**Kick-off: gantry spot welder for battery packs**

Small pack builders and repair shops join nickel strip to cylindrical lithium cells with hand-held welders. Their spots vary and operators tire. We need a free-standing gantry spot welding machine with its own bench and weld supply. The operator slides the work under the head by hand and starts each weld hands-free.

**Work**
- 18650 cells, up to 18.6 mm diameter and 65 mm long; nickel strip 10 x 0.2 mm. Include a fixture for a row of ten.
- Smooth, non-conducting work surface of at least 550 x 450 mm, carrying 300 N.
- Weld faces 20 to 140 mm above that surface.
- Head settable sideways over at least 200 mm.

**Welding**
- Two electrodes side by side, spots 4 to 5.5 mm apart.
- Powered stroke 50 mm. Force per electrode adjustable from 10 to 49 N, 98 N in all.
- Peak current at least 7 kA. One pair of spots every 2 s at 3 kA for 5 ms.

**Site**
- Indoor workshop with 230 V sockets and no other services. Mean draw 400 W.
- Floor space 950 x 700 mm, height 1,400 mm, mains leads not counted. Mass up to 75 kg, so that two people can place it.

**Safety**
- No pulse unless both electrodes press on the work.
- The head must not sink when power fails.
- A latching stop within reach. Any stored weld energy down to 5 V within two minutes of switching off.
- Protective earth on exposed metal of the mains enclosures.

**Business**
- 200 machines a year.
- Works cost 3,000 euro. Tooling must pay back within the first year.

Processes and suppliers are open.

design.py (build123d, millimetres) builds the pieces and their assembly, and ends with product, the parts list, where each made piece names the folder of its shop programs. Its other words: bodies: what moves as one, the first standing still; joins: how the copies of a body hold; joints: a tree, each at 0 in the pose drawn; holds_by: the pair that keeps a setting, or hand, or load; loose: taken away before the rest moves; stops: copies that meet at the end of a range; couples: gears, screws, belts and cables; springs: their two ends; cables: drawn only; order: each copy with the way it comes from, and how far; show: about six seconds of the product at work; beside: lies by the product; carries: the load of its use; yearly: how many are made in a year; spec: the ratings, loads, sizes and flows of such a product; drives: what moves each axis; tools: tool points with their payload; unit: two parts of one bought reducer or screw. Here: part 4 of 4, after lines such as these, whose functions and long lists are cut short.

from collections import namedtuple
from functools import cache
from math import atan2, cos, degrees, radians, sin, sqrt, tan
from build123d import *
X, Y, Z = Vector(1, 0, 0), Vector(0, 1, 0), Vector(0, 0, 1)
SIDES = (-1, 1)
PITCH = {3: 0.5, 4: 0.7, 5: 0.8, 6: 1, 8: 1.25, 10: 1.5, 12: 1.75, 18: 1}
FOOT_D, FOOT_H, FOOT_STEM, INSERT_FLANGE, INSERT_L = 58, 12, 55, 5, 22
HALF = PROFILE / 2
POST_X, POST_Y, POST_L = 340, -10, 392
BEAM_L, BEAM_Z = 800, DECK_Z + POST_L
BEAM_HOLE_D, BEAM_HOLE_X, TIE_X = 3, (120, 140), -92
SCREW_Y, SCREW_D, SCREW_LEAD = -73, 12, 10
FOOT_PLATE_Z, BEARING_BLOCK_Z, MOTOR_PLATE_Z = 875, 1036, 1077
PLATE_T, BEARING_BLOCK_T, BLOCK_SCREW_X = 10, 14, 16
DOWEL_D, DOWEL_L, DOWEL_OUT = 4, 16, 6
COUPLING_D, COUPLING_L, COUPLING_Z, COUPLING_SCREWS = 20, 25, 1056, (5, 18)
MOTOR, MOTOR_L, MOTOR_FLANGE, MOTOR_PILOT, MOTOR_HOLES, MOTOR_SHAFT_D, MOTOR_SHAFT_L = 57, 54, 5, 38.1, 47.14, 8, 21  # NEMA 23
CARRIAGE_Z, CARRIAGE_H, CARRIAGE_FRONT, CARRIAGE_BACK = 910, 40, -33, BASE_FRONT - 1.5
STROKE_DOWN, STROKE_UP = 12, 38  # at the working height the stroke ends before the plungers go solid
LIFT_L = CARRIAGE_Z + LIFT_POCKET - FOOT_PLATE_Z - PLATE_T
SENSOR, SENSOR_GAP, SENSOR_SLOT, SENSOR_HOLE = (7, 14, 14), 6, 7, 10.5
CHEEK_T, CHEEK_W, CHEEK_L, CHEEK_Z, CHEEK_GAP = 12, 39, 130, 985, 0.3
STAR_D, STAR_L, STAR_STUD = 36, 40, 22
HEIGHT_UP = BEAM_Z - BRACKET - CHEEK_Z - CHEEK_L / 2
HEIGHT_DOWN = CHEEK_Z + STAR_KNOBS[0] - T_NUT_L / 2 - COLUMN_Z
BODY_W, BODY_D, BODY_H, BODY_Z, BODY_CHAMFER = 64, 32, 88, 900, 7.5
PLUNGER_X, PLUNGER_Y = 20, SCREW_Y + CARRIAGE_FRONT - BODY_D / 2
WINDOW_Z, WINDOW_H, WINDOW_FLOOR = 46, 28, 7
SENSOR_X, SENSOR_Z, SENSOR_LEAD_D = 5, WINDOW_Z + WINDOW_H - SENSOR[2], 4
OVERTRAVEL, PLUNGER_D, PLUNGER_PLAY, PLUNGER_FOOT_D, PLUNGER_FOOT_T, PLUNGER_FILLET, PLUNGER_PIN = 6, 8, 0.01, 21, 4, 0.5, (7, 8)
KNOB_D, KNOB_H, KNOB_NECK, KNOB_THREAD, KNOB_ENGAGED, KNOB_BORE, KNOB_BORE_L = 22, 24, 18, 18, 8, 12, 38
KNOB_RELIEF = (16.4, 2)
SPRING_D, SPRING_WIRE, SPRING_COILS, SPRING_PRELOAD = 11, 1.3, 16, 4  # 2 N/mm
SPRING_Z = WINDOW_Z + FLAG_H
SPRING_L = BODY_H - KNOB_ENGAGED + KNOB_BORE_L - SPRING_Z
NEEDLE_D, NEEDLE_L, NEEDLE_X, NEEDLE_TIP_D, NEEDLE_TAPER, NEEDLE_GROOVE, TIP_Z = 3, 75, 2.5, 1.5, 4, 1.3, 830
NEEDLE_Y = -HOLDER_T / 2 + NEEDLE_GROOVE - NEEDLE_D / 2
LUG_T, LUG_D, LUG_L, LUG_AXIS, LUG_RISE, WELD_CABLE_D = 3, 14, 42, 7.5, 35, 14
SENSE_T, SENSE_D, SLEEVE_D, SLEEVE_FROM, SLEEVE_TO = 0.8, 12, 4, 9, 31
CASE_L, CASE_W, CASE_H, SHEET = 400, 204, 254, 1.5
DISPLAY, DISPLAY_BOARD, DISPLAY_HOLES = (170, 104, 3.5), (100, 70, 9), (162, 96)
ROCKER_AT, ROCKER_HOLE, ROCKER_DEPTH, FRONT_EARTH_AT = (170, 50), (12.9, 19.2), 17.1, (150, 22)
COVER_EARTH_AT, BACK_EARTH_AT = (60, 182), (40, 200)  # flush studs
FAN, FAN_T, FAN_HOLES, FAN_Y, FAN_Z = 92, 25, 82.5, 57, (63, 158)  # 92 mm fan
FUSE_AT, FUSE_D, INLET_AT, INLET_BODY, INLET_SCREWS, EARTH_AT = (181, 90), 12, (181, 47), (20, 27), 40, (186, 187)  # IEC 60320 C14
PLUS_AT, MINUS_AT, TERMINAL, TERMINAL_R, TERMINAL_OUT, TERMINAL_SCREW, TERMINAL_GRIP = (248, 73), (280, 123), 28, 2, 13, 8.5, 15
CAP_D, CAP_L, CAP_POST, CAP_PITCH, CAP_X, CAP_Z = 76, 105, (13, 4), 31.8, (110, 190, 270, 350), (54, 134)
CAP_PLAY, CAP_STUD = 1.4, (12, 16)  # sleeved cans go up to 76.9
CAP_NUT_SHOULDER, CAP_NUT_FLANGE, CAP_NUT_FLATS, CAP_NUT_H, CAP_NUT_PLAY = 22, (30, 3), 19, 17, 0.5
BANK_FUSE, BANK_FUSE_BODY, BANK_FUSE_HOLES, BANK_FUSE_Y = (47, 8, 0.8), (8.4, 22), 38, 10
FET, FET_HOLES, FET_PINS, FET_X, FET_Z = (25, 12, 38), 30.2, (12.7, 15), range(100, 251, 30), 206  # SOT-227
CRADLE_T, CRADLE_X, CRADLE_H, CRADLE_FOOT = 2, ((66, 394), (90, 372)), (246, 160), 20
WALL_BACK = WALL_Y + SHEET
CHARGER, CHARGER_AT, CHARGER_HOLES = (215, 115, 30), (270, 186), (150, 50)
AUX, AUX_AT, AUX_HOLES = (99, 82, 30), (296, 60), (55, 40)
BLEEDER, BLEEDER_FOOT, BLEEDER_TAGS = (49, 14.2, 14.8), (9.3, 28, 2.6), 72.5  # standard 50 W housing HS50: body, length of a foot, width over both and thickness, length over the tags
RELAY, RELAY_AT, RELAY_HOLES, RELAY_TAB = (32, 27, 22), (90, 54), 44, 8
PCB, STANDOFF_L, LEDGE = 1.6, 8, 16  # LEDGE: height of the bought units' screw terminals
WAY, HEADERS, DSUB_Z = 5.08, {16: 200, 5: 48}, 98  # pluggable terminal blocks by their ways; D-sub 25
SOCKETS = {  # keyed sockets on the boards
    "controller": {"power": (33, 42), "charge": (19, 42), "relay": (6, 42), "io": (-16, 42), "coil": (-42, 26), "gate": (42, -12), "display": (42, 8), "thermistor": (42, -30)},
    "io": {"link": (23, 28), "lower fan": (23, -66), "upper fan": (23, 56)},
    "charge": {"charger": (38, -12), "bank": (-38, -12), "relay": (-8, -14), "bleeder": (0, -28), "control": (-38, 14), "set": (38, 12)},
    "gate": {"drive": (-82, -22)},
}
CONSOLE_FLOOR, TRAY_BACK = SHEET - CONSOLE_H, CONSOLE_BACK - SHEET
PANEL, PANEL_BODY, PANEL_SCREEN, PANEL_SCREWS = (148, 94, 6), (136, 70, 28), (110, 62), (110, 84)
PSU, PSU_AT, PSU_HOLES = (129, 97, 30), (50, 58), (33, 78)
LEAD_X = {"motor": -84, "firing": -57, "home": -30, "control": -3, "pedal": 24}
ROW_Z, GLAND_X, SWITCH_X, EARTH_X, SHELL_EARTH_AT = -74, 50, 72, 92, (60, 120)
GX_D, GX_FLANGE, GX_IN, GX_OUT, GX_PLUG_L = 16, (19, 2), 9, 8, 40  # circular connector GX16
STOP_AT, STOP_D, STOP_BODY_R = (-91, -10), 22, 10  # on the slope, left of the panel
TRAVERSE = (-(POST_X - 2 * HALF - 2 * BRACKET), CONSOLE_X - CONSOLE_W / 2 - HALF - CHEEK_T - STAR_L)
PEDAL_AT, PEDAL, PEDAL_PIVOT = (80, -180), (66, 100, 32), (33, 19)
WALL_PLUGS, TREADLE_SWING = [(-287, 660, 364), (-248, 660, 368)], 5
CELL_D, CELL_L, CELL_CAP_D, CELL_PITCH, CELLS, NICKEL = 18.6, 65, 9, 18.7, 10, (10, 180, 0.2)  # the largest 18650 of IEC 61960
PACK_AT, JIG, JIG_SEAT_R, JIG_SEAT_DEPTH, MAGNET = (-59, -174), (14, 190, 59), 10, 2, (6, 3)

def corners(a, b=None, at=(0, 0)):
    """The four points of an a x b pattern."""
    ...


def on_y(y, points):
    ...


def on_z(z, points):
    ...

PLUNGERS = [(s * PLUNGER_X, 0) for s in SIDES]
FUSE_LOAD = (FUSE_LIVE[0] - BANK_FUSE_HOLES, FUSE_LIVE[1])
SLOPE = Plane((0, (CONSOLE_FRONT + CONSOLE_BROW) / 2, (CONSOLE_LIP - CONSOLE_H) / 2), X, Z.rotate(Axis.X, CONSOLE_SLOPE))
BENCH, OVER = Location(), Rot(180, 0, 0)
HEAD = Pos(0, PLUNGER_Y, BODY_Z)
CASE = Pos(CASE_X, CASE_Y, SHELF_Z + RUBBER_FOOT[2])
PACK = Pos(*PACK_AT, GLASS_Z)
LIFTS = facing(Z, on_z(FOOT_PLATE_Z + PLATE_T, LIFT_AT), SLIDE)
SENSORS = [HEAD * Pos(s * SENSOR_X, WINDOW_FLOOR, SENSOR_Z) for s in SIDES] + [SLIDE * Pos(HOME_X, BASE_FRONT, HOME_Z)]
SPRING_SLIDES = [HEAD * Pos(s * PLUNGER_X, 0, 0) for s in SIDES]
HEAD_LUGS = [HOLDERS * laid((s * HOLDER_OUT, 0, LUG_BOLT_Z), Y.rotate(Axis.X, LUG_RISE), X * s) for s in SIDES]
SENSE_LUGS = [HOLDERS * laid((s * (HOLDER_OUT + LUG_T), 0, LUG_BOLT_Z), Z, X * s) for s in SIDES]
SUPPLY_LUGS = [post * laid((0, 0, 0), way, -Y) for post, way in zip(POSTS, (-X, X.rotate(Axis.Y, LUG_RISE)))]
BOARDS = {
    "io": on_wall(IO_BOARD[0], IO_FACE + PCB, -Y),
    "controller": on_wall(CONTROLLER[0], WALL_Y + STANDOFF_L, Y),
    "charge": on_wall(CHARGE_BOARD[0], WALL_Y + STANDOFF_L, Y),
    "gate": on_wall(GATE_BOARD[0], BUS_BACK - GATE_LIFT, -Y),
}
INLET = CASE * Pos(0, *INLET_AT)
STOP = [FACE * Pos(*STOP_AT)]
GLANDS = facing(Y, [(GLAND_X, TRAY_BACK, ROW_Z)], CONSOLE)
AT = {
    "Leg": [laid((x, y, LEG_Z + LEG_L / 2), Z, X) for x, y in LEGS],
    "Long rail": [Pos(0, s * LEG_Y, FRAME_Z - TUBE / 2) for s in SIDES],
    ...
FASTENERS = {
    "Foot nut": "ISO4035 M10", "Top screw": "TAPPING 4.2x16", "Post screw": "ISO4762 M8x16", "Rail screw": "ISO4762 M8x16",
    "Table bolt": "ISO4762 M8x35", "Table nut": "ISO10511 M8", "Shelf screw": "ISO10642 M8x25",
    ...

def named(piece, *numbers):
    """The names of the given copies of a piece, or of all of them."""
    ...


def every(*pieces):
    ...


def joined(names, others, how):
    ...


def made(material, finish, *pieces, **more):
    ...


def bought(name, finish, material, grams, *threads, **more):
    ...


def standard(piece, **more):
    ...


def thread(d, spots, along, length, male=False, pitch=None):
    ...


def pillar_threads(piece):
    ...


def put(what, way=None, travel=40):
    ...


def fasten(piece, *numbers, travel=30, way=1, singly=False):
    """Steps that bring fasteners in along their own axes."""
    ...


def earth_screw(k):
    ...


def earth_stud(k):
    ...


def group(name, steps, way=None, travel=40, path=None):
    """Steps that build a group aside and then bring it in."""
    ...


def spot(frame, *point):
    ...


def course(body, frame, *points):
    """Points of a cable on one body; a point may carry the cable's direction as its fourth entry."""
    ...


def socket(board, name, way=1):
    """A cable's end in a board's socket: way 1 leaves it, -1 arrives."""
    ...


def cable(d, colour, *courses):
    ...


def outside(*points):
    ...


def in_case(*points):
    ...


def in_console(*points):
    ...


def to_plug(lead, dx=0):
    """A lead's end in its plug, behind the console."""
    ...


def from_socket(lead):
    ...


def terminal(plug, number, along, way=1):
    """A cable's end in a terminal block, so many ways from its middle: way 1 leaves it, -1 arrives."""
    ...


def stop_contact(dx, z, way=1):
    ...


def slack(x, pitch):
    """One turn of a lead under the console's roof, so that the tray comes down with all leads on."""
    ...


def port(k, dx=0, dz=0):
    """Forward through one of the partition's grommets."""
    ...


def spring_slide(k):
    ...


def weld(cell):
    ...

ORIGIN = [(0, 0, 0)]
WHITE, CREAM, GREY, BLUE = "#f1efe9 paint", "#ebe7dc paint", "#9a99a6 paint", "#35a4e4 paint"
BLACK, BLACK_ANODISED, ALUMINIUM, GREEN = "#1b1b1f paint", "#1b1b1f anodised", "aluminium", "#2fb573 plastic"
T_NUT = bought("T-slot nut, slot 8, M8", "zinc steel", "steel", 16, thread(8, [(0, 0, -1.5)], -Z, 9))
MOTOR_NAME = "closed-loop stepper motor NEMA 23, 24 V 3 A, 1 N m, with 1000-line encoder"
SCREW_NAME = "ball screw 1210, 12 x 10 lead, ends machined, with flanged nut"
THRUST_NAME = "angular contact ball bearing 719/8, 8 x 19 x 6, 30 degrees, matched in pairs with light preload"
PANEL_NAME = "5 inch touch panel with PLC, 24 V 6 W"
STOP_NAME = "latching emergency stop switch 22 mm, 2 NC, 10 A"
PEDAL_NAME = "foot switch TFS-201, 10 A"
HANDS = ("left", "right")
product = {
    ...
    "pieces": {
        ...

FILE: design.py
        **made("aluminium 6063-T6", ALUMINIUM, "Post", "Rear post", "Beam", "Side rail", "Back rail", "Column", "Heat sink"),
        **made("PVC", "black plastic", "Beam strip", "Post strip", "Outer strip", "Rear strip", "Rail strip"),
        **made("aluminium 6061-T6", ALUMINIUM, "Base plate"),
        **made("aluminium 6061-T6", BLACK_ANODISED, "Left cheek", "Right cheek", "Foot plate", "Bearing block", "Motor plate", "Carriage"),
        **made("aluminium 6061-T6", BLACK_ANODISED, "Head body", threads=thread(KNOB_THREAD, on_z(BODY_H, PLUNGERS), -Z, KNOB_ENGAGED + KNOB_NECK + 2)),
        **made("mild steel S235", "blackened steel", "Column stop", "Bearing retainer"),
        **made("free-cutting steel 11SMnPb30", "blackened steel", "Bearing spacer"),
        **made("free-cutting steel 11SMnPb30", "nickel", "Force knob", threads=thread(KNOB_THREAD, ORIGIN, Z, KNOB_ENGAGED + KNOB_NECK - KNOB_RELIEF[1], True)),
        **made("acetal (POM)", "black plastic", "Stop ring", "Flag"),
        **made("steel C45", "steel", "Plunger"),
        **made("spring steel", "steel", "Force spring", "Return spring"),
        **made("phenolic laminate", "#5d8670 plastic", "Insulator"),
        **made("phenolic laminate", "black plastic", "Terminal plate"),
        **made("phenolic laminate", "#a3201a plastic", "Jig plate"),
        **made("copper", "nickel", "Left holder", "Right holder", "Plus post", "Minus post"),
        **made("steel C45", "nickel", "Clamp"),
        **made("copper", "tin", "Plus busbar", "Minus busbar", "Drain busbar", "Cathode busbar", "Output link", "Freewheel link"),
        **made("steel DC01", BLACK, "Head cover"),
        **made("steel DC01", CREAM, "Chassis", "Cover", "Back panel"),
        **made("steel DC01", BLUE, "Bezel"),
        **made("steel DC01", GREY, "Console shell", "Console tray"),
        **made("PET", "#9a99a6 plastic", "Fascia"),
        **made("galvanised steel DX51D", "zinc steel", "Partition", "Front cradle", "Rear cradle"),
        **made("FR4", "green plastic", "IO board", "Controller board", "Charge board", "Gate board"),
        **{piece: standard(piece) for piece in FASTENERS},
        **{piece: standard(piece, finish="blackened steel") for piece in ("Fan screw", "Console screw", "Rod screw", "Plate screw", "Coupling screw")},
        **dict.fromkeys(("Post T-nut", "Rail T-nut", "Shelf T-nut", "Knob T-nut"), T_NUT),
        "Leg insert": bought("threaded tube insert 30 x 30, M10", "black plastic", "PA6", 25, thread(10, [(0, 0, -INSERT_FLANGE)], Z, INSERT_FLANGE + INSERT_L)),
        "Levelling foot": bought("levelling foot 58, M10", "chrome", "steel", 85, thread(10, [(0, 0, FOOT_H)], Z, FOOT_STEM - FOOT_H, True)),
        "Glass": bought("toughened glass 636 x 550 x 8, edges ground", "clear", "glass", 7000),
        "Corner bracket": bought("die-cast corner bracket 4040", ALUMINIUM, "aluminium", 45),
        "Column bracket": bought("die-cast corner bracket 4040 with guide tabs", ALUMINIUM, "aluminium", 45),
        "End cap": bought("profile end cap 4040", "black plastic", "PA6", 7),
        "Star knob": bought("star knob 36 with stud M8 x 22", "black plastic", "steel", 38, thread(8, ORIGIN, -Z, STAR_STUD, True)),
        "Guide rod": bought("hardened chromed shaft 10 g6 x 210", "chrome", "hardened shaft steel", 129),
        "Carriage bushing": bought("linear ball bushing LM10LUU", "steel", "steel", 62),
        "Plunger bushing": bought("linear ball bushing LM8LUU", "steel", "steel", 31),
        "Inner ring": {"bought": "BEARING 688"},
        "Outer ring": {"bought": "BEARING 688"},
        "Thrust inner ring": bought(THRUST_NAME, "steel", "bearing steel 100Cr6", 2.5),
        "Thrust outer ring": bought(THRUST_NAME, "steel", "bearing steel 100Cr6", 5),
        "Ball screw": bought(SCREW_NAME, "steel", "steel", 135, thread(8, [(0, 0, COUPLING_Z - FOOT_PLATE_Z - PLATE_T)], -Z, 7, True, 1)),
        "Ball nut": bought(SCREW_NAME, "steel", "steel", 140),
        "Coupling": bought("flexible shaft coupling 20 x 25, bores 6 and 8, 2 N m", ALUMINIUM, "aluminium", 18, thread(4, [(0, -COUPLING_D / 2, z) for z in COUPLING_SCREWS], Y, 7)),  # drawn without its slits
        "Motor": bought(MOTOR_NAME, BLACK, "steel", 680),
        "Motor shaft": bought(MOTOR_NAME, "steel", "steel", 20),
        "Slot sensor": bought("slotted photoelectric sensor 24 V 15 mA", "black plastic", "PBT-GF30", 3),
        "Home pin": bought("slotted spring pin ISO 8752 3 x 20", "blackened steel", "spring steel", 0.7),
        "Shoulder bush": bought("insulating shoulder bush M3 x 10", "white plastic", "PPS-GF40", 0.3),
        "Electrode": bought("spot welding needle 3 x 75 with offset tip, alumina-dispersion copper C15760", "copper", "copper", 4.6),
        "Head lug": bought("cable lug SC50-6 in black sleeve", "black plastic", "copper", 22),
        "Sense lug": bought("ring terminal M6 with a flameproof resistor 1 k 1 W in white sleeve", "white plastic", "copper", 1.5),
        "Supply lug": bought("cable lug SC50-8 in black sleeve", "black plastic", "copper", 24),
        "Rubber foot": bought("screw-on rubber foot 20 x 12", "black rubber", "rubber", 4),
        "Fan": bought("fan 92 x 25, 24 V 3 W", "#4a4a4a plastic", "PBT-GF30", 95),  # frame and rotor as one
        "Mains inlet": bought("IEC C14 mains inlet with filter, 250 V 10 A", "black plastic", "PA6 V0", 45),
        "Fuse holder": bought("panel fuse holder with fuse 5 x 20, 250 V T5 A", "black plastic", "PA6 V0", 9, thread(12, ORIGIN, -Z, 12, True, 1.5)),
        "Table washer": bought("large washer ISO 7093 M8", "zinc steel", "steel", 6.2),
        "Head lug washer": bought("conical lock washer DIN 6796 M6", "zinc steel", "steel", 1.4),
        "Supply lug washer": bought("conical lock washer DIN 6796 M8", "zinc steel", "steel", 3.2),
        "Capacitor washer": bought("conical lock washer DIN 6796 M5", "zinc steel", "steel", 0.7),
        "Earth washer": bought("toothed lock washer DIN 6798 A M4", "zinc steel", "steel", 0.15),
        "Grommet": bought("rubber grommet 16 x 12", "black rubber", "rubber", 1),
        "Long header": bought("terminal block header 5.08, 16 ways", GREEN, "PA6 V0", 6),
        "Short header": bought("terminal block header 5.08, 5 ways", GREEN, "PA6 V0", 2),
        "Long plug": bought("terminal block plug 5.08, 16 ways", GREEN, "PA6 V0", 26),
        "Short plug": bought("terminal block plug 5.08, 5 ways", GREEN, "PA6 V0", 8),
        "Data socket": bought("D-sub 25 socket, right angle", "#55504e plastic", "PBT-GF30", 14),
        "Charger": bought("enclosed programmable constant-current power supply, 230 V to 30 V 10 A, 300 W", ALUMINIUM, "aluminium", 760, thread(4, on_z(0, corners(*CHARGER_HOLES)), Z, 6)),
        "Auxiliary supply": bought("enclosed power supply, 230 V to 24 V 1.5 A, 35 W", ALUMINIUM, "aluminium", 230, thread(3, on_z(0, corners(*AUX_HOLES)), Z, 6)),
        "Console supply": bought("enclosed fused power supply, 230 V to 24 V 4.5 A, 100 W", ALUMINIUM, "aluminium", 340, thread(3, on_z(0, corners(*PSU_HOLES[::-1])), Z, 6)),
        "Bleed resistor": bought("aluminium-housed resistor 15 ohm 50 W", "brass", "aluminium", 28),
        "Charge relay": bought("flange-mount changeover power relay, 20 A at 30 V DC, coil 24 V 1 W", "black plastic", "PBT-GF30", 33),
        "Capacitor": bought("screw-terminal electrolytic capacitor 330 mF 35 V, 76 x 105, with M12 stud and insulated base", "#15233f plastic", "aluminium", 660,
                            thread(5, [(0, 0, s * CAP_PITCH / 2) for s in SIDES], Y, 9), thread(CAP_STUD[0], [(0, CAP_POST[1] + CAP_L, 0)], Y, CAP_STUD[1], True)),
        "Capacitor nut": bought("insulating shoulder cap nut M12 for capacitor studs", "white plastic", "PA6", 5, thread(CAP_STUD[0], [(0, 0, CAP_NUT_PLAY - CRADLE_T)], Z, CAP_STUD[1])),
        "Bank fuse": bought("bolt-tag fuse 16 A 150 V DC, breaks 50 kA, 38 mm centres", "white plastic", "copper", 7),
        "MOSFET module": bought("MOSFET module SOT-227, 75 V 480 A, 1500 A pulsed", "black plastic", "PPS-GF40", 30, thread(4, on_y(0, corners(*FET_PINS)), Y, 7.5)),
        "Diode module": bought("dual Schottky diode module SOT-227, 45 V 2 x 200 A, 2 x 2800 A surge", "black plastic", "PPS-GF40", 30, thread(4, on_y(0, corners(*FET_PINS)), Y, 7.5)),
        "Thermistor": bought("NTC thermistor sensor 10 k", "black plastic", "PPS-GF40", 1),
        "Current coil": bought("Rogowski current coil 10 kA, 100 mV/kA at 50 Hz", "black plastic", "PBT-GF30", 20),
        "Busbar insulator": bought("insulating standoff M4 x 10", "#a3201a plastic", "PBT-GF30", 4, pillar_threads("Busbar insulator")),
        **dict.fromkeys(("Gate pillar", "Return pillar"), bought("brass spacer M4 x 10, male and female", "brass", "brass", 3, pillar_threads("Gate pillar"))),
        "Drain pillar": bought("brass spacer M4 x 6, male and female", "brass", "brass", 2.5, pillar_threads("Drain pillar")),
        "Fuse pillar": bought("brass spacer M4 x 10 with long stud, male and female", "brass", "brass", 3.4, pillar_threads("Fuse pillar")),
        "Link pillar": bought("brass spacer M4 x 8, male and female", "brass", "brass", 2.7, pillar_threads("Link pillar")),
        "Display": bought("7 inch serial colour touch display module, 12 V 3 W", "#b5b1b0 plastic", "PC", 250),
        "Rocker switch": {"bought": "SWITCH rocker", "finish": "red plastic"},
        "Cord connector": bought("IEC C13 connector of the mains cord, 250 V 10 A", "black plastic", "PVC", 25),
        "Wall plug": bought("three-pin mains plug with earth, 250 V 10 A", "black plastic", "PVC", 40),  # both sit in a wall socket that is left out
        "Touch panel": bought(PANEL_NAME, "#6f6a76 plastic", "ABS V0", 300, thread(3, on_z(0, corners(*PANEL_SCREWS)), Z, 5.3)),
        "Touch screen": bought(PANEL_NAME, "#e6eefb plastic", "glass", 17),
        "Stepper driver": bought("closed-loop stepper driver 24 V 5 A with current limit", BLACK, "aluminium", 280),
        "Stop switch": bought(STOP_NAME, "yellow plastic", "PA6", 30, thread(STOP_D, ORIGIN, -Z, 12, True, 1)),
        "Stop button": bought(STOP_NAME, "red plastic", "PA6", 8),
        "Stop nut": bought("ring nut M22 x 1", "black plastic", "PA6", 2, thread(STOP_D, ORIGIN, Z, 6, False, 1)),
        "Gland": {"bought": "GLAND M12", "finish": "black plastic"},
        "Lead socket": bought("keyed circular panel socket GX16, 5 A, 2 to 10 ways", "nickel", "zinc", 8,
                              thread(GX_D, ORIGIN, -Z, GX_IN, True, 1), thread(GX_D, [(0, 0, GX_OUT)], -Z, GX_OUT - GX_FLANGE[1], True, 1)),
        "Socket nut": bought("thin nut M16 x 1", "nickel", "brass", 3, thread(GX_D, ORIGIN, Z, 3, False, 1)),
        "Lead plug": bought("keyed circular plug GX16 with cable clamp, 5 A, 2 to 10 ways", "nickel", "zinc", 16, thread(GX_D, [(0, 0, GX_FLANGE[1] + 1)], Z, GX_OUT - GX_FLANGE[1] - 1, False, 1)),
        "Pedal base": bought(PEDAL_NAME, "black plastic", "ABS", 90),
        "Treadle": bought(PEDAL_NAME, "black plastic", "ABS", 30),
        "Jig magnet": bought("neodymium disc magnet 6 x 3", "nickel", "magnet", 0.6),
        "Cell": bought("lithium cell 18650, in a sleeved steel can", "#2a74e0 paint", "steel", 45, prop=True),
        "Nickel strip": bought("nickel strip 10 x 0.2", "nickel", "nickel", 3, prop=True),
    },
    "bodies": {
        "bench": ["Top-1"],
        "column": every("Column", "Column stop", "Column screw", "Column bracket")
        + named("Post T-nut", 13, 14) + named("Post screw", 13, 14) + named("Rail T-nut", 9, 10) + named("Rail screw", 9, 10),
        "slide": every("Base plate", "Left cheek", "Right cheek", "Cheek screw", "Knob T-nut", "Star knob", "Foot plate", "Bearing block", "Motor plate", "Block screw", "Block dowel",
                       "Stop screw", "Guide rod", "Rod screw", "Stop ring", "Return spring", "Spring guide pin", "Outer ring", "Thrust outer ring", "Bearing retainer", "Retainer screw",
                       "Motor", "Motor screw") + ["Slot sensor-3", "Sensor screw-3"],
        "spindle": every("Ball screw", "Inner ring", "Thrust inner ring", "Bearing spacer", "Lock nut", "Coupling", "Coupling screw", "Motor shaft"),
        "head": every("Carriage", "Carriage bushing", "Ball nut", "Flange screw", "Home pin", "Head body", "Head dowel", "Head screw", "Head cover", "Head cover screw",
                      "Plunger bushing", "Force spring") + named("Slot sensor", 1, 2) + named("Sensor screw", 1, 2),
        **{f"{hand} electrode": spring_slide(k) + [f"{hand.title()} holder-1"] for k, hand in enumerate(HANDS, 1)},
        **{f"{hand} knob": [f"Force knob-{k}"] for k, hand in enumerate(HANDS, 1)},
        "treadle": ["Treadle-1"],
        "stop button": ["Stop button-1"],
        "pack": every("Jig plate", "Jig magnet", "Cell", "Nickel strip"),
    },
    "joins": [
        *joined(named("Leg"), named("Long rail", 1, 2, 1, 2), "weld"),  # MIG, ground flush outside
        *joined(named("Leg"), named("Short rail", 1, 1, 2, 2), "weld"),
        *joined(named("Leg"), named("Low rail", 1, 1, 2, 2), "weld"),
        *joined(named("Cross rail", 1, 1, 2, 2), named("Low rail", 1, 2, 1, 2), "weld"),
        *joined(named("Leg insert"), named("Leg"), "press"),  # the ribs that take up the tube's tolerance are left out
        *joined(every("Top mat", "Shelf mat", "Thermistor", "Current coil", "Touch screen"), every("Top", "Shelf", "Heat sink", "Terminal plate", "Touch panel"), "glue"),
        *joined(named("Electrode"), named("Clamp"), "clamp"),
        *joined(named("Electrode"), every("Left holder", "Right holder"), "clamp"),
        ["Glass-1", "Top mat-1", "rests"],
        *joined(named("Rubber foot", 1, 2, 3, 4), "Shelf mat-1", "rests"),
        *joined(every("Beam strip", "Post strip", "Outer strip", "Rear strip", "Rail strip"), every("Beam", "Post", "Post", "Rear post", "Side rail"), "snap"),
        *joined(named("End cap"), "Beam-1", "press"),  # ribbed pegs
        *joined(every("Home pin", "Head dowel"), "Carriage-1", "press"),
        *joined(named("Block dowel"), "Base plate-1", "press"),
        *joined(every("Stop ring", "Spring guide pin"), "Foot plate-1", "press"),
        *joined(named("Carriage bushing"), "Carriage-1", "glue"),  # retaining compound
        *joined(named("Plunger bushing"), "Head body-1", "glue"),
        ["Inner ring-1", "Ball screw-1", "press"],  # k5, drawn at the nominal size
        *joined(every("Standoff", "Partition nut"), "Partition-1", "press"),
        *joined(named("Chassis nut"), "Chassis-1", "press"),
        *joined(named("Cover nut"), "Cover-1", "press"),
        *joined(named("Tray nut"), "Console tray-1", "press"),
        *joined(named("Cradle nut"), ["Front cradle-1"] * 8 + ["Rear cradle-1"] * 3, "press"),
        *joined(named("Display stud"), "Bezel-1", "press"),
        *joined(named("Earth stud"), every("Bezel", "Cover", "Back panel", "Console shell"), "press"),
        ["Fascia-1", "Bezel-1", "glue"],
        *joined(every("Long header", "Short header", "Data socket"), "IO board-1", "solder"),
        # plugged in, held by their contacts
        *joined(every("Long plug", "Short plug", "Cord connector"), every("Long header", "Touch panel", "Stepper driver", "Short header", "Touch panel", "Mains inlet"), "press"),
        *joined(named("Jig magnet"), named("Jig plate", *[1] * CELLS, *[2] * CELLS), "glue"),
        *joined(named("Jig magnet"), named("Cell")[::-1] + named("Cell"), "magnet"),  # nothing else ties the jig's halves, so they close on any cell
        *[["Nickel strip-1", cell, "rests"] for cell in named("Cell")],
    ],
    "joints": [
        {"name": "traverse", "type": "slide", "on": "bench", "moves": "column", "at": [0, POST_Y, BEAM_Z], "axis": X, "range": TRAVERSE, "holds_by": ["Column bracket-1", "Beam-1"]},
        {"name": "height", "type": "slide", "on": "column", "moves": "slide", "at": [0, POST_Y, CHEEK_Z], "axis": Z, "range": [-HEIGHT_DOWN, HEIGHT_UP], "holds_by": ["Right cheek-1", "Column-1"]},
        {"name": "stroke", "type": "slide", "on": "slide", "moves": "head", "at": [0, SCREW_Y, CARRIAGE_Z + CARRIAGE_H / 2], "axis": Z, "range": [-STROKE_DOWN, STROKE_UP]},
        {"name": "spindle", "type": "hinge", "on": "slide", "moves": "spindle", "at": [0, SCREW_Y, BEARING_BLOCK_Z], "axis": Z},
        *[{"name": f"{hand} tip", "type": "slide", "on": "head", "moves": f"{hand} electrode", "at": spot(place, 0, 0, WINDOW_Z / 2), "axis": Z, "range": [0, OVERTRAVEL]}
          for hand, place in zip(HANDS, SPRING_SLIDES)],
        *[{"name": f"{hand} force", "type": "screw", "on": "head", "moves": f"{hand} knob", "at": spot(place, 0, 0, BODY_H), "axis": Z, "pitch": PITCH[KNOB_THREAD],
           "range": [-360 * KNOB_NECK, 360 * (SPRING_PRELOAD - 0.5)]} for hand, place in zip(HANDS, SPRING_SLIDES)],  # 6 to 49 N; further out the spring is slack and the knob comes off
        {"name": "pedal", "type": "hinge", "on": "bench", "moves": "treadle", "at": spot(AT["Treadle"][0], 0, *PEDAL_PIVOT), "axis": X, "range": [0, TREADLE_SWING], "holds_by": ["Treadle-1", "Pedal base-1"]},
        {"name": "stop", "type": "slide", "on": "bench", "moves": "stop button", "at": STOP[0].position, "axis": -SLOPE.z_dir, "range": [0, 4], "holds_by": ["Stop button-1", "Stop switch-1"]},
        {"name": "feed", "type": "slide", "on": "bench", "moves": "pack", "at": PACK.position, "axis": Y, "range": [-46, 125], "loose": True},  # the jig lies free on the glass and slides any way
    ],
    "stops": [
        {"joint": "traverse", "at": TRAVERSE[0], "between": ["Column bracket-1", "Corner bracket-11"]},
        {"joint": "traverse", "at": TRAVERSE[1], "between": ["Star knob-1", "Console shell-1"]},
        {"joint": "height", "at": -HEIGHT_DOWN, "between": ["Knob T-nut-1", "Column stop-1"]},
        {"joint": "height", "at": HEIGHT_UP, "between": ["Right cheek-1", "Column bracket-2"]},
        {"joint": "stroke", "at": -STROKE_DOWN, "between": ["Carriage bushing-1", "Stop ring-1"]},
        {"joint": "stroke", "at": STROKE_UP, "between": ["Carriage-1", "Stop screw-1"]},
        *[{"joint": f"{hand} tip", "at": at, "between": [f"{piece}-{k}", "Head body-1"]} for k, hand in enumerate(HANDS, 1) for at, piece in ((0, "Flag"), (OVERTRAVEL, "Plunger"))],
    ],
    "couples": [{"follows": "spindle", "drive": "stroke", "ratio": -360 / SCREW_LEAD, "between": ["Ball screw-1", "Ball nut-1"], "unit": True}],
    # 0.6 N m up to 600 rpm and 1 N m peak, through a 10 mm lead at 90 per cent; 1200 rpm on the way to the work. In service the driver's current limit is set to 170 N.
    # The return springs give 46 N at the top and 80 N at the bottom against the 21 N of head and cables, so without current the head stays or rises.
    "drives": [{"joint": "stroke", "by": ["Motor-1", "Motor shaft-1"], "rated": 340, "peak": 560, "speed": 200, "brake": False}],
    "tools": [{"on": "Head body-1", "at": [0, PLUNGER_Y + NEEDLE_Y, TIP_Z], "payload_kg": 10}],  # the welding force of both needles
    "springs": [{"copy": f"Force spring-{k}", "from": [f"{hand} electrode", spot(place, 0, 0, SPRING_Z)], "to": [f"{hand} knob", spot(place, 0, 0, SPRING_Z + SPRING_L)]}
                for k, (hand, place) in enumerate(zip(HANDS, SPRING_SLIDES), 1)]
    + [{"copy": f"Return spring-{k}", "from": ["slide", lift.position], "to": ["head", spot(lift, 0, 0, LIFT_L)]} for k, lift in enumerate(LIFTS, 1)],
    # Rails
    #   230 V 2 A, first cord: filter inlet, fuse, rocker switch, charger and auxiliary supply; earth to studs on chassis, front, cover and back panel
    #   230 V 1 A, second cord: gland, rocker switch, fused console supply; earth to studs on tray and shell
    #   30 V 10 A, charger: fuse on the charge board, charge relay, the 16 A fuse on the plus busbar, then the 2.6 F bank; the relay's back contact bleeds the bank, to 5 V in 71 s, but only while the 16 A fuse is whole.
    #     The controller sets the charger to the bank's own voltage before it closes the relay, and then raises it
    #   30 V 8 kA in pulses, bank: plus busbar, plus post, left holder, work, right holder, minus post, link, six MOSFETs, minus busbar.
    #     Comparators and a latch on the controller board open the MOSFETs at 8 kA or after 10 ms, whatever the processor does. The cables' current then runs on
    #     from the link through two diode modules to the plus busbar; the gate board's active clamp holds the drains at 60 V while the busbars' current dies.
    #     10 k on the IO board holds the open needles together, so that only a shorted MOSFET puts the bank's voltage on them: the controller then withholds ready and drops the relay, and without ready the panel's PLC starts no stroke
    #   24 V 1.5 A, auxiliary supply: controller board (12 V for the display, 3.3 V for logic), relay coil, IO board, fans, and the gate board's isolated 12 V.
    #     Its ground meets the bank's minus only through a resettable 100 mA fuse on the charge board
    #   24 V 4.5 A, console supply: touch panel, sensors and, through the stop switch, the stepper driver
    # Consumers and sensors
    #   motor (3 A) and encoder: stepper driver, by the motor cable and its plug; step and direction from the panel's PLC; the return springs stand for a brake
    #   home sensor, two firing sensors, pedal: PLC inputs, by plugs in the console's back
    #   stop switch: one contact cuts the driver; the other opens the enable loop, which drops the relay and blocks the gates
    #   start, enable, ready, done and fault: PLC to the IO board's optocouplers, by the control cable
    #   sense pair, with 1 k in each lug: IO board; current coil, thermistor, display, gate board, charge board, relay coil: controller board; fans: IO board
    "cables": [
        # weld cables, 50 mm2
        cable(WELD_CABLE_D, "#2b1d1c", course("bench", SUPPLY_LUGS[0], (LUG_L, 0, LUG_AXIS, X)), outside((-186, 14, 1076), (-243, -10, 1036), (-222, -33, 984)), course("head", BENCH, (-122, -48, 944)),
              course("left electrode", HEAD_LUGS[0], (LUG_L, 0, LUG_AXIS, -X))),
        cable(WELD_CABLE_D, "#2b1d1c", course("bench", SUPPLY_LUGS[1], (LUG_L, 0, LUG_AXIS, X)), outside((30, 25, 1098), (88, 30, 1114), (130, 32, 1078), (120, 8, 1030)), course("head", BENCH, (90, -38, 990)),
              course("right electrode", HEAD_LUGS[1], (LUG_L, 0, LUG_AXIS, -X))),
        # mains cords, three cores
        cable(7, "black", course("bench", INLET, (-52, 0, 0, -X)),
              outside((-450, 240, 1035), (-449, 272, 973), (-398, 300, 864), (-366, 312, 753), (-374, 320, 582), (-354, 320, 444), (-352, 345, 300), (-345, 360, 190), (-336, 430, 134), (-318, 560, 103), (-288, 645, 180)),
              course("bench", AT["Wall plug"][0], (0, -10, -32, Z))),
        cable(6.5, "black", course("bench", AT["Wall plug"][1], (0, -10, -32, -Z)),
              outside((-203, 640, 215), (-300, 520, 66), (-305, 435, 6), (-200, 440, 3.3), (20, 520, 3.3), (75, 505, 22), (92, 400, 87), (48, 315, 212), (17, 310, 337), (67, 310, 552), (120, 312, 735), (228, 262, 856)),
              course("bench", GLANDS[0], (0, 0, 24, -Z), (0, 0, -8, -Z))),
        # pedal lead
        cable(5, "black", course("bench", AT["Pedal base"][0], (0, PEDAL[1] / 2 + 12, 9, Y)),
              outside((76, -5, 2.6), (77, 211, 2.6), (98, 330, 12), (140, 320, 120), (187, 310, 190), (214, 310, 344), (230, 310, 578), (230, 312, 735), (218, 258, 864)), to_plug("pedal")),
        # motor and encoder, hung from the beam by a cable tie that slides along with the column
        cable(6, "black", course("slide", AT["Motor"][0], (-MOTOR / 2 - 6, 0, MOTOR_L - 10, -X)),
              course("column", BENCH, (TIE_X, POST_Y - 14, BEAM_Z - 7, (-2, 1, -1)), (-122, -10, 1085), (-112, -8, 1020), (-75, 5, 912)),
              outside((-45, 85, 800), (0, 160, 766), (80, 236, 786), (112, 236, 874)), to_plug("motor")),

        cable(2, "white", course("column", Pos(TIE_X, POST_Y, BEAM_Z + HALF), (0, -14, -32, -Y), (0, -21.5, -20, Z), (0, -21.5, 17, Z), (0, -17, 21.5, Y), (0, 17, 21.5, Y),
                                 (0, 21.5, 17, -Z), (0, 21.5, -18, -Z), (0, 14, -24.5), (0, -13, -32, -Y))),
        # control cable
        cable(5, "black", terminal("Long plug", 1, 6.5),
              outside((-394, 190, 1212), (-428, 190, 1100), (-422, 192, 1035), (-425, 200, 924), (-420, 155, 828), (-415, 73, 807), (-410, 0, 851), (-408, -20, 945), (-392, -4, 995), (-360, 24, 1005), (-250, 30, 1004),
                      (0, 30, 1003), (62, 34, 1003), (84, 70, 1003), (88, 190, 1003), (98, 255, 1006), (114, 284, 985), (150, 278, 926), (184, 236, 909)), to_plug("control")),
        # voltage sense pair
        *[cable(2.5, colour, terminal("Short plug", 1, s),
                course("bench", Pos(1.5 * s, 1.5 * s, 1.5 * s), (-405, 190, 1035), (-417, 198, 924), (-412, 153, 832), (-407, 73, 812), (-402, 4, 854), (-400, -16, 945), (-384, 0, 1000), (-350, 20, 1012), (-200, 22, 1022)),
                course("column", Pos(1.5 * s, 1.5 * s, 1.5 * s), (-90, 14, 1058), (-62, -55, 1066)),
                course("head", HEAD, *way), course(f"{hand} electrode", lug_at, (SLEEVE_TO, 0, (SLEEVE_D + SENSE_T) / 2, -X)))
          for s, hand, colour, lug_at, way in zip(SIDES, HANDS, ("#4a2a1c", "#1d2d55"), SENSE_LUGS, (
              [(-48, 14, 125), (-41, 2, 70)],
              [(-40, -8, 128), (-10, -22, 108), (30, -21, 88), (42, -5, 55)]))],
        # firing sensors and home sensor
        *[cable(2.5, "black", start, course("slide", Pos(3 * k, 0, -3 * k), (-58, -22, 925), (-42, -4, 868), (5, 30, 835)), course("bench", Pos(3 * k, 0, -3 * k), (35, 115, 785), (120, 250, 800)),
                in_console((LEAD_X[lead] + dx, 228, -100)), to_plug(lead, dx))
          for k, (lead, dx, start) in enumerate([
              ("firing", -1.3, course("head", HEAD, (-SENSOR_X, 0, WINDOW_Z + WINDOW_H, Z), (-SENSOR_X, 0, 128, Z), (-28, 6, 150), (-60, 40, 118), (-66, 80, 66))),
              ("firing", 1.3, course("head", HEAD, (SENSOR_X, 0, WINDOW_Z + WINDOW_H, Z), (SENSOR_X, 0, 128, Z), (-26, 8, 156), (-57, 44, 120), (-62, 82, 66))),
              ("home", 0, course("slide", SENSORS[2], (-SENSOR[0] / 2, -7, SENSOR_HOLE, -X), (-17.5, -7, SENSOR_HOLE, -X), (-33, 4, -14)))])],
        # console, mains: live through the switch, neutral, earth to tray, supply and shell
        cable(2.5, "brown", course("bench", GLANDS[0], (0, 0, -8, -Z)), in_console((52, 124, -72), (62, 116, -71), (SWITCH_X, TRAY_BACK - ROCKER_DEPTH, ROW_Z + 3.5, Y))),
        cable(2.5, "brown", in_console((SWITCH_X, TRAY_BACK - ROCKER_DEPTH, ROW_Z - 3.5, -Y), (76, 116, CONSOLE_FLOOR + LEDGE, -Z))),
        cable(2.5, "blue", course("bench", GLANDS[0], (0, 0, -8, -Z)), in_console((56, 122, -80), (66, 116, CONSOLE_FLOOR + LEDGE, -Z))),
        cable(2.5, "green", course("bench", GLANDS[0], (0, 0, -8, -Z)), in_console((56, 122, -62), (80, 118, -60), (EARTH_X, TRAY_BACK - 11.5, ROW_Z, Y))),
        cable(2.5, "green", in_console((EARTH_X, TRAY_BACK - 11.5, ROW_Z, -Y), (90, 120, -80), (86, 116, CONSOLE_FLOOR + LEDGE, -Z))),
        cable(2.5, "green", in_console((EARTH_X, TRAY_BACK - 11.5, ROW_Z, -Y)), slack(92, -10), in_console((70, 52, -42), (62, 74, -28), (60, 106, -28), (*SHELL_EARTH_AT, -10, Z))),
        # console: 24 V through the stop switch to the driver, its return, 24 V to the panel, step and direction, enable loop
        cable(2.5, "red", in_console((14, 116, CONSOLE_FLOOR + LEDGE, Z), (0, 126, -62), (-60, 124, -60)), slack(-92, -6), in_console((-97, 40, -52), (-96, 20, -52)), stop_contact(-4, -32, -1)),
        cable(2.5, "red", terminal("Long plug", 3, 1.5), in_console((-36, 96, -70), (-66, 108, -68)), slack(-80, -6), in_console((-87, 40, -52), (-87, 20, -52)), stop_contact(4, -32, -1)),
        cable(2.5, "black", in_console((8, 116, CONSOLE_FLOOR + LEDGE, Z), (2, 108, -76), (-14, 80, -70)), terminal("Long plug", 3, 0.5, -1)),
        cable(4, "grey", in_console((32, 116, CONSOLE_FLOOR + LEDGE, Z), (36, 104, -68)), slack(38, 8), terminal("Short plug", 2, 0, -1)),
        cable(3, "grey", terminal("Long plug", 3, -5.5), in_console((-18, 56, -71), (-8, 104, -73), (-11, 121, -58), (-20, 102, -56)), slack(-22, 6), terminal("Long plug", 2, -0.5, -1)),
        cable(3, "grey", stop_contact(0, -22), in_console((-84, 20, -40), (-66, 38, -52)), terminal("Long plug", 2, -7.5, -1)),
        # console: from the sockets to driver and panel
        cable(5, "grey", from_socket("motor"), in_console((-72, 120, -71), (-40, 102, -62)), terminal("Long plug", 3, 5.5, -1)),
        *[cable(4, "grey", from_socket(lead), slack(x, 7), terminal("Long plug", 2, along, -1)) for lead, x, along in (("firing", -57, -5.5), ("home", -37, -2.5), ("control", -3, 3.5), ("pedal", 16, 6.5))],
        # supply, mains: live through fuse and switch, neutral, earth
        cable(2.5, "brown", in_case((42, 186, 54, X), (58, 184, 72), (32, *FUSE_AT, -X))),
        cable(2.5, "brown", in_case((24, 181, 95, Z), (50, 193, 118), (200, 195, 118), (345, 190, 114), (364, 174, 76), (383.4, 170, 53.5, X))),
        cable(2.5, "brown", in_case((383.4, 170, 46.5, -X), (360, 190, 36), (290, 196, 28), (262, 194, 28), (253, WALL_BACK + LEDGE, 28, -Y))),
        cable(2.5, "blue", in_case((42, 186, 40, X), (110, 194, 24), (230, 194, 32), (253, WALL_BACK + LEDGE, 37, -Y))),
        cable(2.5, "green", in_case((42, 176, 47, X), (66, 180, 66), (52, 176, 120), (26, 186, 168), (11.5, *EARTH_AT, -X))),
        cable(2.5, "green", in_case((11.5, *EARTH_AT, X), (50, 196, 220), (145, 194, 232), (169, WALL_BACK + LEDGE, 232, -Y))),
        cable(2.5, "green", in_case((42, 180, 47, X), (70, 190, 34), (112, 193, 16), (330, 190, 12), (378, 184, 16), (384, 164, 20), (CASE_L - 10, *FRONT_EARTH_AT, X))),
        cable(2.5, "green", in_case((11.5, *EARTH_AT, X), (30, 187, 200), (50, 183, 224), (*COVER_EARTH_AT, CASE_H - 10, Z))),
        cable(2.5, "green", in_case((11.5, *EARTH_AT, X), (40, 192, 166), (84, 194, 160), (96, 194, 186), (56, 184, 202), (BACK_EARTH_AT[0], CASE_W + SHEET - 10, BACK_EARTH_AT[1], Y))),
        cable(4, "grey", in_case((250, WALL_BACK + LEDGE, 33, Y), (244, 191, 48), (236, 194, 74), (200, 194, 170), (174, 194, 202), (169, WALL_BACK + LEDGE, 218, -Y))),
        # supply, charging: charger to charge board with its set-point lead, on to the bank's fuse and the minus busbar; bleeder; relay contacts
        cable(4, "red", in_case((169, WALL_BACK + LEDGE, 145, Y), (174, 193, 134), (190, 192, 116), (204, 190, 98)), socket("charge", "charger", -1)),
        cable(2.5, "grey", socket("charge", "set"), in_case((208, 194, 74), (196, 196, 126), (176, 192, 156), (169, WALL_BACK + LEDGE, 160, -Y))),
        *[cable(3, colour, course("bench", BOARDS["charge"], (SOCKETS["charge"]["bank"][0], SOCKETS["charge"]["bank"][1] + s * WAY / 2, PCB, Z)),
                in_case((108, 186, 80 - 3 * s), (84, 182, 82 - 3 * s)), port(0, 0, -2.5 * s), in_case((56, 120, 84 - 3 * s), (50, 40, 86 - 3 * s), *way))
          for s, colour, way in ((-1, "red", [(70, 9, 100, X), (FUSE_LOAD[0] - 3.8, BANK_FUSE_Y - 2, FUSE_LOAD[1], X)]), (1, "black", [(56, 16, 88), (74.2, 18.4, 94, X)]))],
        *[cable(1.5, "grey", course("bench", BOARDS["charge"], (SOCKETS["charge"]["bleeder"][0] + s * 1.25, SOCKETS["charge"]["bleeder"][1], PCB, Z)),
                in_case(*way), course("bench", AT["Bleed resistor"][0], (s * (BLEEDER_TAGS / 2 - 2), 0, BLEEDER[2] / 2 + 1, -Z)))
          for s, way in ((-1, [(152, 183, 98), (106, 183, 104)]), (1, [(163, 181, 106)]))],
        cable(5, "grey", socket("charge", "relay"), in_case((146, 190, 70), (118, 194, 62)), course("bench", AT["Charge relay"][0], (10, -8, RELAY[2] + RELAY_TAB, -X))),
        # supply, control
        cable(3, "red", in_case((253, WALL_BACK + LEDGE, 90, Y), (228, 186, 108), (140, 186, 134)), socket("controller", "power", -1)),
        cable(3, "grey", socket("charge", "control"), in_case((118, 190, 80), (98, 190, 122)), socket("controller", "charge", -1)),
        cable(3, "grey", socket("controller", "relay"), in_case((90, 184, 130), (86, 195, 90)), course("bench", AT["Charge relay"][0], (-10, -8, RELAY[2] + RELAY_TAB, (0, 2, -1)))),
        cable(4, "grey", socket("controller", "io"), in_case((68, 186, 126)), port(1, -2.5), in_case((62, 134, 128)), socket("io", "link", -1)),
        *[cable(1.5, colour, course("bench", BOARDS["controller"], (SOCKETS["controller"]["coil"][0], SOCKETS["controller"]["coil"][1] - dz, PCB, Z)),
                in_case((56 + dz, 192, 140 + dz), (72 + dz, 184, 112 + dz)), port(1, 2.5, dz),
                course("bench", CASE * Pos(0, 0, dz), (58, 120, 108), (48, 40, 110), (72, 6, 114, X), (160, 6, 108), (PLUS_AT[0] - TERMINAL / 2 - 7, 5, PLUS_AT[1], X)))
          for dz, colour in ((1.25, "red"), (-1.25, "black"))],
        cable(3, "grey", socket("controller", "gate"), in_case((135, 182, 200)), port(2, -3),
              in_case((128, 116, 198), (70, 88, 194), (50, 55, 184), (56, 16, 175)), course("bench", BOARDS["gate"], (*SOCKETS["gate"]["drive"], PCB + 1.5, X))),
        cable(3, "grey", socket("controller", "display"), in_case((137, 184, 188)), port(2, 2, -2.5),
              in_case((175, 124, 202), (340, CASE_W / 2, 204), (CASE_L - SHEET - DISPLAY_BOARD[2], CASE_W / 2, 204, X))),
        cable(2, "grey", socket("controller", "thermistor"), in_case((137, 184, 212)), port(2, 2, 2.5), in_case((165, 100, 234)), course("bench", AT["Thermistor"][0], (0, 22, 2, -Y), (0, 3, 2, -Y))),
        *[cable(2.5, "black", socket("io", name), in_case((40, 122, z), (16, FAN_Y + FAN / 2, z, -Y))) for name, z in zip(("lower fan", "upper fan"), FAN_Z)],
    ],
    "order": [
        # bench
        put(named("Leg", 1, 2)),
        put(["Short rail-1", "Low rail-1"], X),
        put(every("Long rail", "Cross rail"), X),
        put(named("Leg", 3, 4), X),
        put(["Short rail-2", "Low rail-2"], X),
        put("Leg insert", -Z),
        *fasten("Foot nut"),
        put("Levelling foot", -Z, 50),
        put("Top", Z),
        *fasten("Top screw", travel=50, singly=True),
        put("Top mat", Z),
        put("Glass", Z),
        # posts and rack
        put(every("Post", "Rear post"), Z),
        put(named("Post T-nut", 1, 2, 3, 4), Z, POST_L),
        put(named("Corner bracket", 1, 2, 3, 4), Z),
        *fasten("Post screw", 1, 2, 3, 4),
        *fasten("Table bolt", travel=40),
        *fasten("Table washer"),
        *fasten("Table nut"),
        put(named("Post T-nut", *range(5, 13)), Z, POST_L),
        put(named("Corner bracket", *range(5, 13)), Z),
        *fasten("Post screw", *range(5, 13), travel=60, singly=True),
        *[step for k, hand in enumerate(HANDS, 1) for step in group(f"{hand} rack rail", [
            put(f"Side rail-{k}"),
            put([f"Rail T-nut-{2 * k - 1}", f"Shelf T-nut-{2 * k - 1}"], -Y, 70),
            put([f"Rail T-nut-{2 * k}", f"Shelf T-nut-{2 * k}"], Y, 70)], Z, 250)],
        *group("back rail", [put("Back rail"), put("Rail T-nut-5", -X), put("Rail T-nut-6", X)], Z, 50),
        *fasten("Rail screw", *range(1, 7), travel=60, singly=True),
        # shelf and console
        *group("shelf", [
            put("Shelf"),
            *group("console shell", [
                put("Console shell"),
                *earth_stud(4),
                put(every("Touch panel", "Touch screen"), SLOPE.z_dir),
                *fasten("Panel screw", travel=10),
                put(every("Stop switch", "Stop button"), SLOPE.z_dir, 50),
                *fasten("Stop nut", travel=45),
                put(["Long plug-2", "Short plug-2"], -SLOPE.z_dir, 15)], -Z),
            *fasten("Hanger screw"),
            *group("console tray", [
                put("Console tray"),
                *fasten("Tray nut"),
                put(named("Rubber foot", 5, 6, 7, 8), -Z),
                *fasten("Foot screw", 5, 6, 7, 8),
                *fasten("Gland"),
                *fasten("Gland nut"),
                *fasten("Lead socket"),
                *fasten("Socket nut"),
                put("Rocker switch-2", Y),
                *earth_screw(2),
                put(every("Stepper driver", "Console supply"), Z, 120),
                *fasten("Driver screw"),
                *fasten("Supply screw"),
                put("Long plug-3", Z)], -Z, 130),
            *fasten("Console screw")], path=[Z * 130, Y * 330]),
        *fasten("Shelf screw", travel=35),
        put("Shelf mat", Z),
        # beam
        *group("beam", [put("Beam"), put("Rail T-nut-9", -X, 400), put("Rail T-nut-10", X, 400), put("Rail T-nut-7", -X, 120), put("Rail T-nut-8", X, 120)], Z),
        *fasten("Rail screw", 7, 8, travel=60, singly=True),
        put("Beam strip", -Y),
        put("Post strip", -Y),
        *[put([f"{piece}-{k}" for piece in ("Outer strip", "Rear strip", "Rail strip", "End cap")], X * s) for k, s in enumerate(SIDES, 1)],
        # slide, weld head and column
        *group("column with head", [
            put("Carriage"),
            put(every("Carriage bushing", "Home pin"), Z, 60),
            put("Head dowel", -Y),
            put(every("Ball screw", "Ball nut"), Z, 90),
            *fasten("Flange screw"),
            *group("fixed bearing", [
                put("Bearing block"),
                put(["Thrust inner ring-2", "Thrust outer ring-2"], -Z),
                put(["Thrust inner ring-1", "Thrust outer ring-1"], -Z),
                put("Bearing retainer", -Z),
                *fasten("Retainer screw")], Z),
            put("Bearing spacer", Z),
            put("Lock nut", Z),
            put(["Inner ring-1", "Outer ring-1"], -Z),
            put("Return spring", -Z, 70),
            *group("foot plate", [put("Foot plate"), put(every("Stop ring", "Spring guide pin"), Z)], -Z, 90),
            put("Coupling", Z),
            *fasten("Coupling screw", 1),
            *group("base plate", [put("Base plate"), put("Block dowel", -Y), *fasten("Stop screw"), put("Slot sensor-3", -Y), *fasten("Sensor screw", 3)], Y),
            {"put": ["Motor plate-1"], "path": [Y * -(DOWEL_OUT + 1), Z * 40]},
            *fasten("Block screw"),
            put("Guide rod", Z, 220),
            *fasten("Rod screw"),
            put(every("Motor", "Motor shaft"), Z),
            *fasten("Motor screw", travel=60),
            *fasten("Coupling screw", 2),
            put(every("Left cheek", "Right cheek"), Y),
            *fasten("Cheek screw", travel=55),
            *group("weld head", [
                put("Head body"),
                put("Plunger bushing", -Z, 50),
                put(named("Slot sensor", 1, 2), -Y),
                *fasten("Sensor screw", 1, 2),
                put("Flag", -Y),
                put("Plunger", -Z, 70),
                *fasten("Flag screw"),
                put("Force spring", Z, 70),
                put("Force knob", Z, 50),
                put("Insulator", -Z),
                put(every("Left holder", "Right holder"), -Z),
                put("Shoulder bush", -Z),
                *fasten("Holder screw", travel=40)], -Y),
            *fasten("Head screw", travel=45),
            put("Electrode", -Y),
            put("Clamp", -Y),
            *fasten("Clamp screw"),
            put("Head cover", -Y),
            *fasten("Head cover screw"),
            *fasten("Head lug"),
            *fasten("Sense lug"),
            *fasten("Head lug washer"),
            *fasten("Head lug bolt"),
            *group("column", [
                put("Column"),
                put("Knob T-nut-2", Z, 130),
                put(named("Post T-nut", 13, 14), Z),
                put("Column bracket", Z),
                *fasten("Post screw", 13, 14)], Z, 270),
            put("Knob T-nut-1", -Z, 80),
            *fasten("Star knob", 1),
            put("Column stop", -Z),
            *fasten("Column screw")], path=[Z * -5, Y * -200]),
        *fasten("Rail screw", 9, 10, travel=60, singly=True),
        *fasten("Star knob", 2),
        # supply
        *group("supply", [
            put("Chassis"),
            *fasten("Chassis nut"),
            put(named("Rubber foot", 1, 2, 3, 4), -Z),
            *fasten("Foot screw", 1, 2, 3, 4),
            put("Fan", X),
            *fasten("Fan screw", travel=35),
            *fasten("Fan nut"),
            put("Fuse holder", -X),
            *fasten("Fuse nut", travel=40),
            put("Mains inlet", -X, 50),
            *fasten("Inlet screw"),
            *earth_screw(1),
            *group("partition", [
                put("Partition"),
                *fasten("Partition nut"),
                *fasten("Standoff", way=-1),
                put("Grommet", Y),
                put(every("Charger", "Auxiliary supply", "Bleed resistor", "Charge relay", "Controller board", "Charge board"), Y),
                *fasten("Charger screw"),
                *fasten("Auxiliary screw"),
                *fasten("Resistor screw"),
                *fasten("Relay screw"),
                *group("IO board", [put("IO board"), put(every("Long header", "Short header", "Data socket"), -Y)], -Y),
                *fasten("Board screw")], path=[X * 45, Z * CASE_H]),
            *fasten("Partition screw"),
            *group("bank", [
                put("Front cradle"),
                *fasten("Cradle nut", *range(1, 9)),
                put("Heat sink", Y),
                *fasten("Sink screw"),
                put("Thermistor", Z),
                put(every("MOSFET module", "Diode module"), -Y),
                *fasten("Module screw"),
                *fasten("Busbar insulator", *range(1, 6)),
                put(every("Plus busbar", "Minus busbar", "Drain busbar", "Cathode busbar"), -Y),
                *fasten("Busbar screw"),
                *fasten("Fuse pillar"),
                *fasten("Drain pillar"),
                *fasten("Busbar insulator", 6),
                put("Bank fuse", -Y),
                *fasten("Bank fuse screw"),
                put("Capacitor", Y),
                *fasten("Capacitor washer"),
                *fasten("Capacitor screw"),
                *group("rear cradle", [put("Rear cradle"), *fasten("Cradle nut", 9, 10, 11)], Y, 60),
                *fasten("Capacitor nut"),
                *fasten("Gate pillar"),
                *fasten("Return pillar"),
                put("Gate board", -Y),
                *fasten("Gate screw"),
                put(every("Output link", "Freewheel link"), -Y),
                *fasten("Link screw")], Z, CASE_H),
            *fasten("Cradle screw"),
            *group("cover", [put("Cover"), *fasten("Cover nut"), *earth_stud(2)], Z, CASE_H),
            *fasten("Cover screw"),
            *fasten("Link pillar"),
            *group("terminal plate", [put("Terminal plate"), put("Current coil", Y)], -Y),
            *fasten("Plate screw"),
            *fasten("Pillar screw"),
            put(every("Plus post", "Minus post"), -Y),
            *fasten("Terminal screw", travel=45),
            *fasten("Supply lug"),
            *fasten("Supply lug washer"),
            *fasten("Supply lug bolt"),
            *group("front", [
                put("Bezel"),
                put("Display stud", X),
                *earth_stud(1),
                put("Fascia", X),
                put("Display", -X),
                put("Display nut", -X),
                put("Rocker switch-1", X)], X),
            *fasten("Bezel screw"),
            *group("back panel", [put("Back panel"), *earth_stud(3)], Y),
            *fasten("Back screw")], Z, 200),
        put(["Long plug-1", "Short plug-1", "Cord connector-1"], -X),
        *fasten("Lead plug"),
        put("Wall plug", -Y),
        put(every("Pedal base", "Treadle"), Z),
        # the work
        *group("pack", [
            put("Jig plate-1"),
            put(named("Jig magnet")[:CELLS], X),
            *[put(cell, X) for cell in named("Cell")],
            *group("jig half", [put("Jig plate-2"), put(named("Jig magnet")[CELLS:], -X)], X),
            put("Nickel strip", Z)], -Y, 250),
    ],
    "show": [
        {"move": {"height": 25, "stroke": STROKE_UP}, "seconds": 0.7},
        {"move": {"traverse": PACK_AT[0], "left force": -720, "right force": -720}, "seconds": 0.8},
        {"move": {"height": 0}, "seconds": 0.5},
        *weld(7), *weld(6), *weld(5),
    ],
    "carries": [{"on": ["Glass-1"], "newtons": 300}],
    "beside": every("Pedal base", "Treadle"),
    "spec": {"grams": 65000, "volts": 230, "watts": 400,
             "work": [{"drive": "stroke", "by": "motor", "out": "stroke", "travel": STROKE_DOWN + STROKE_UP, "newtons": 98, "rated": 340}],
             "loads": [{"on": f"Electrode-{k}", "newtons": 49, "way": Z} for k in (1, 2)],
             "mates": [["Motor plate-1", "NEMA 23"]]},
}
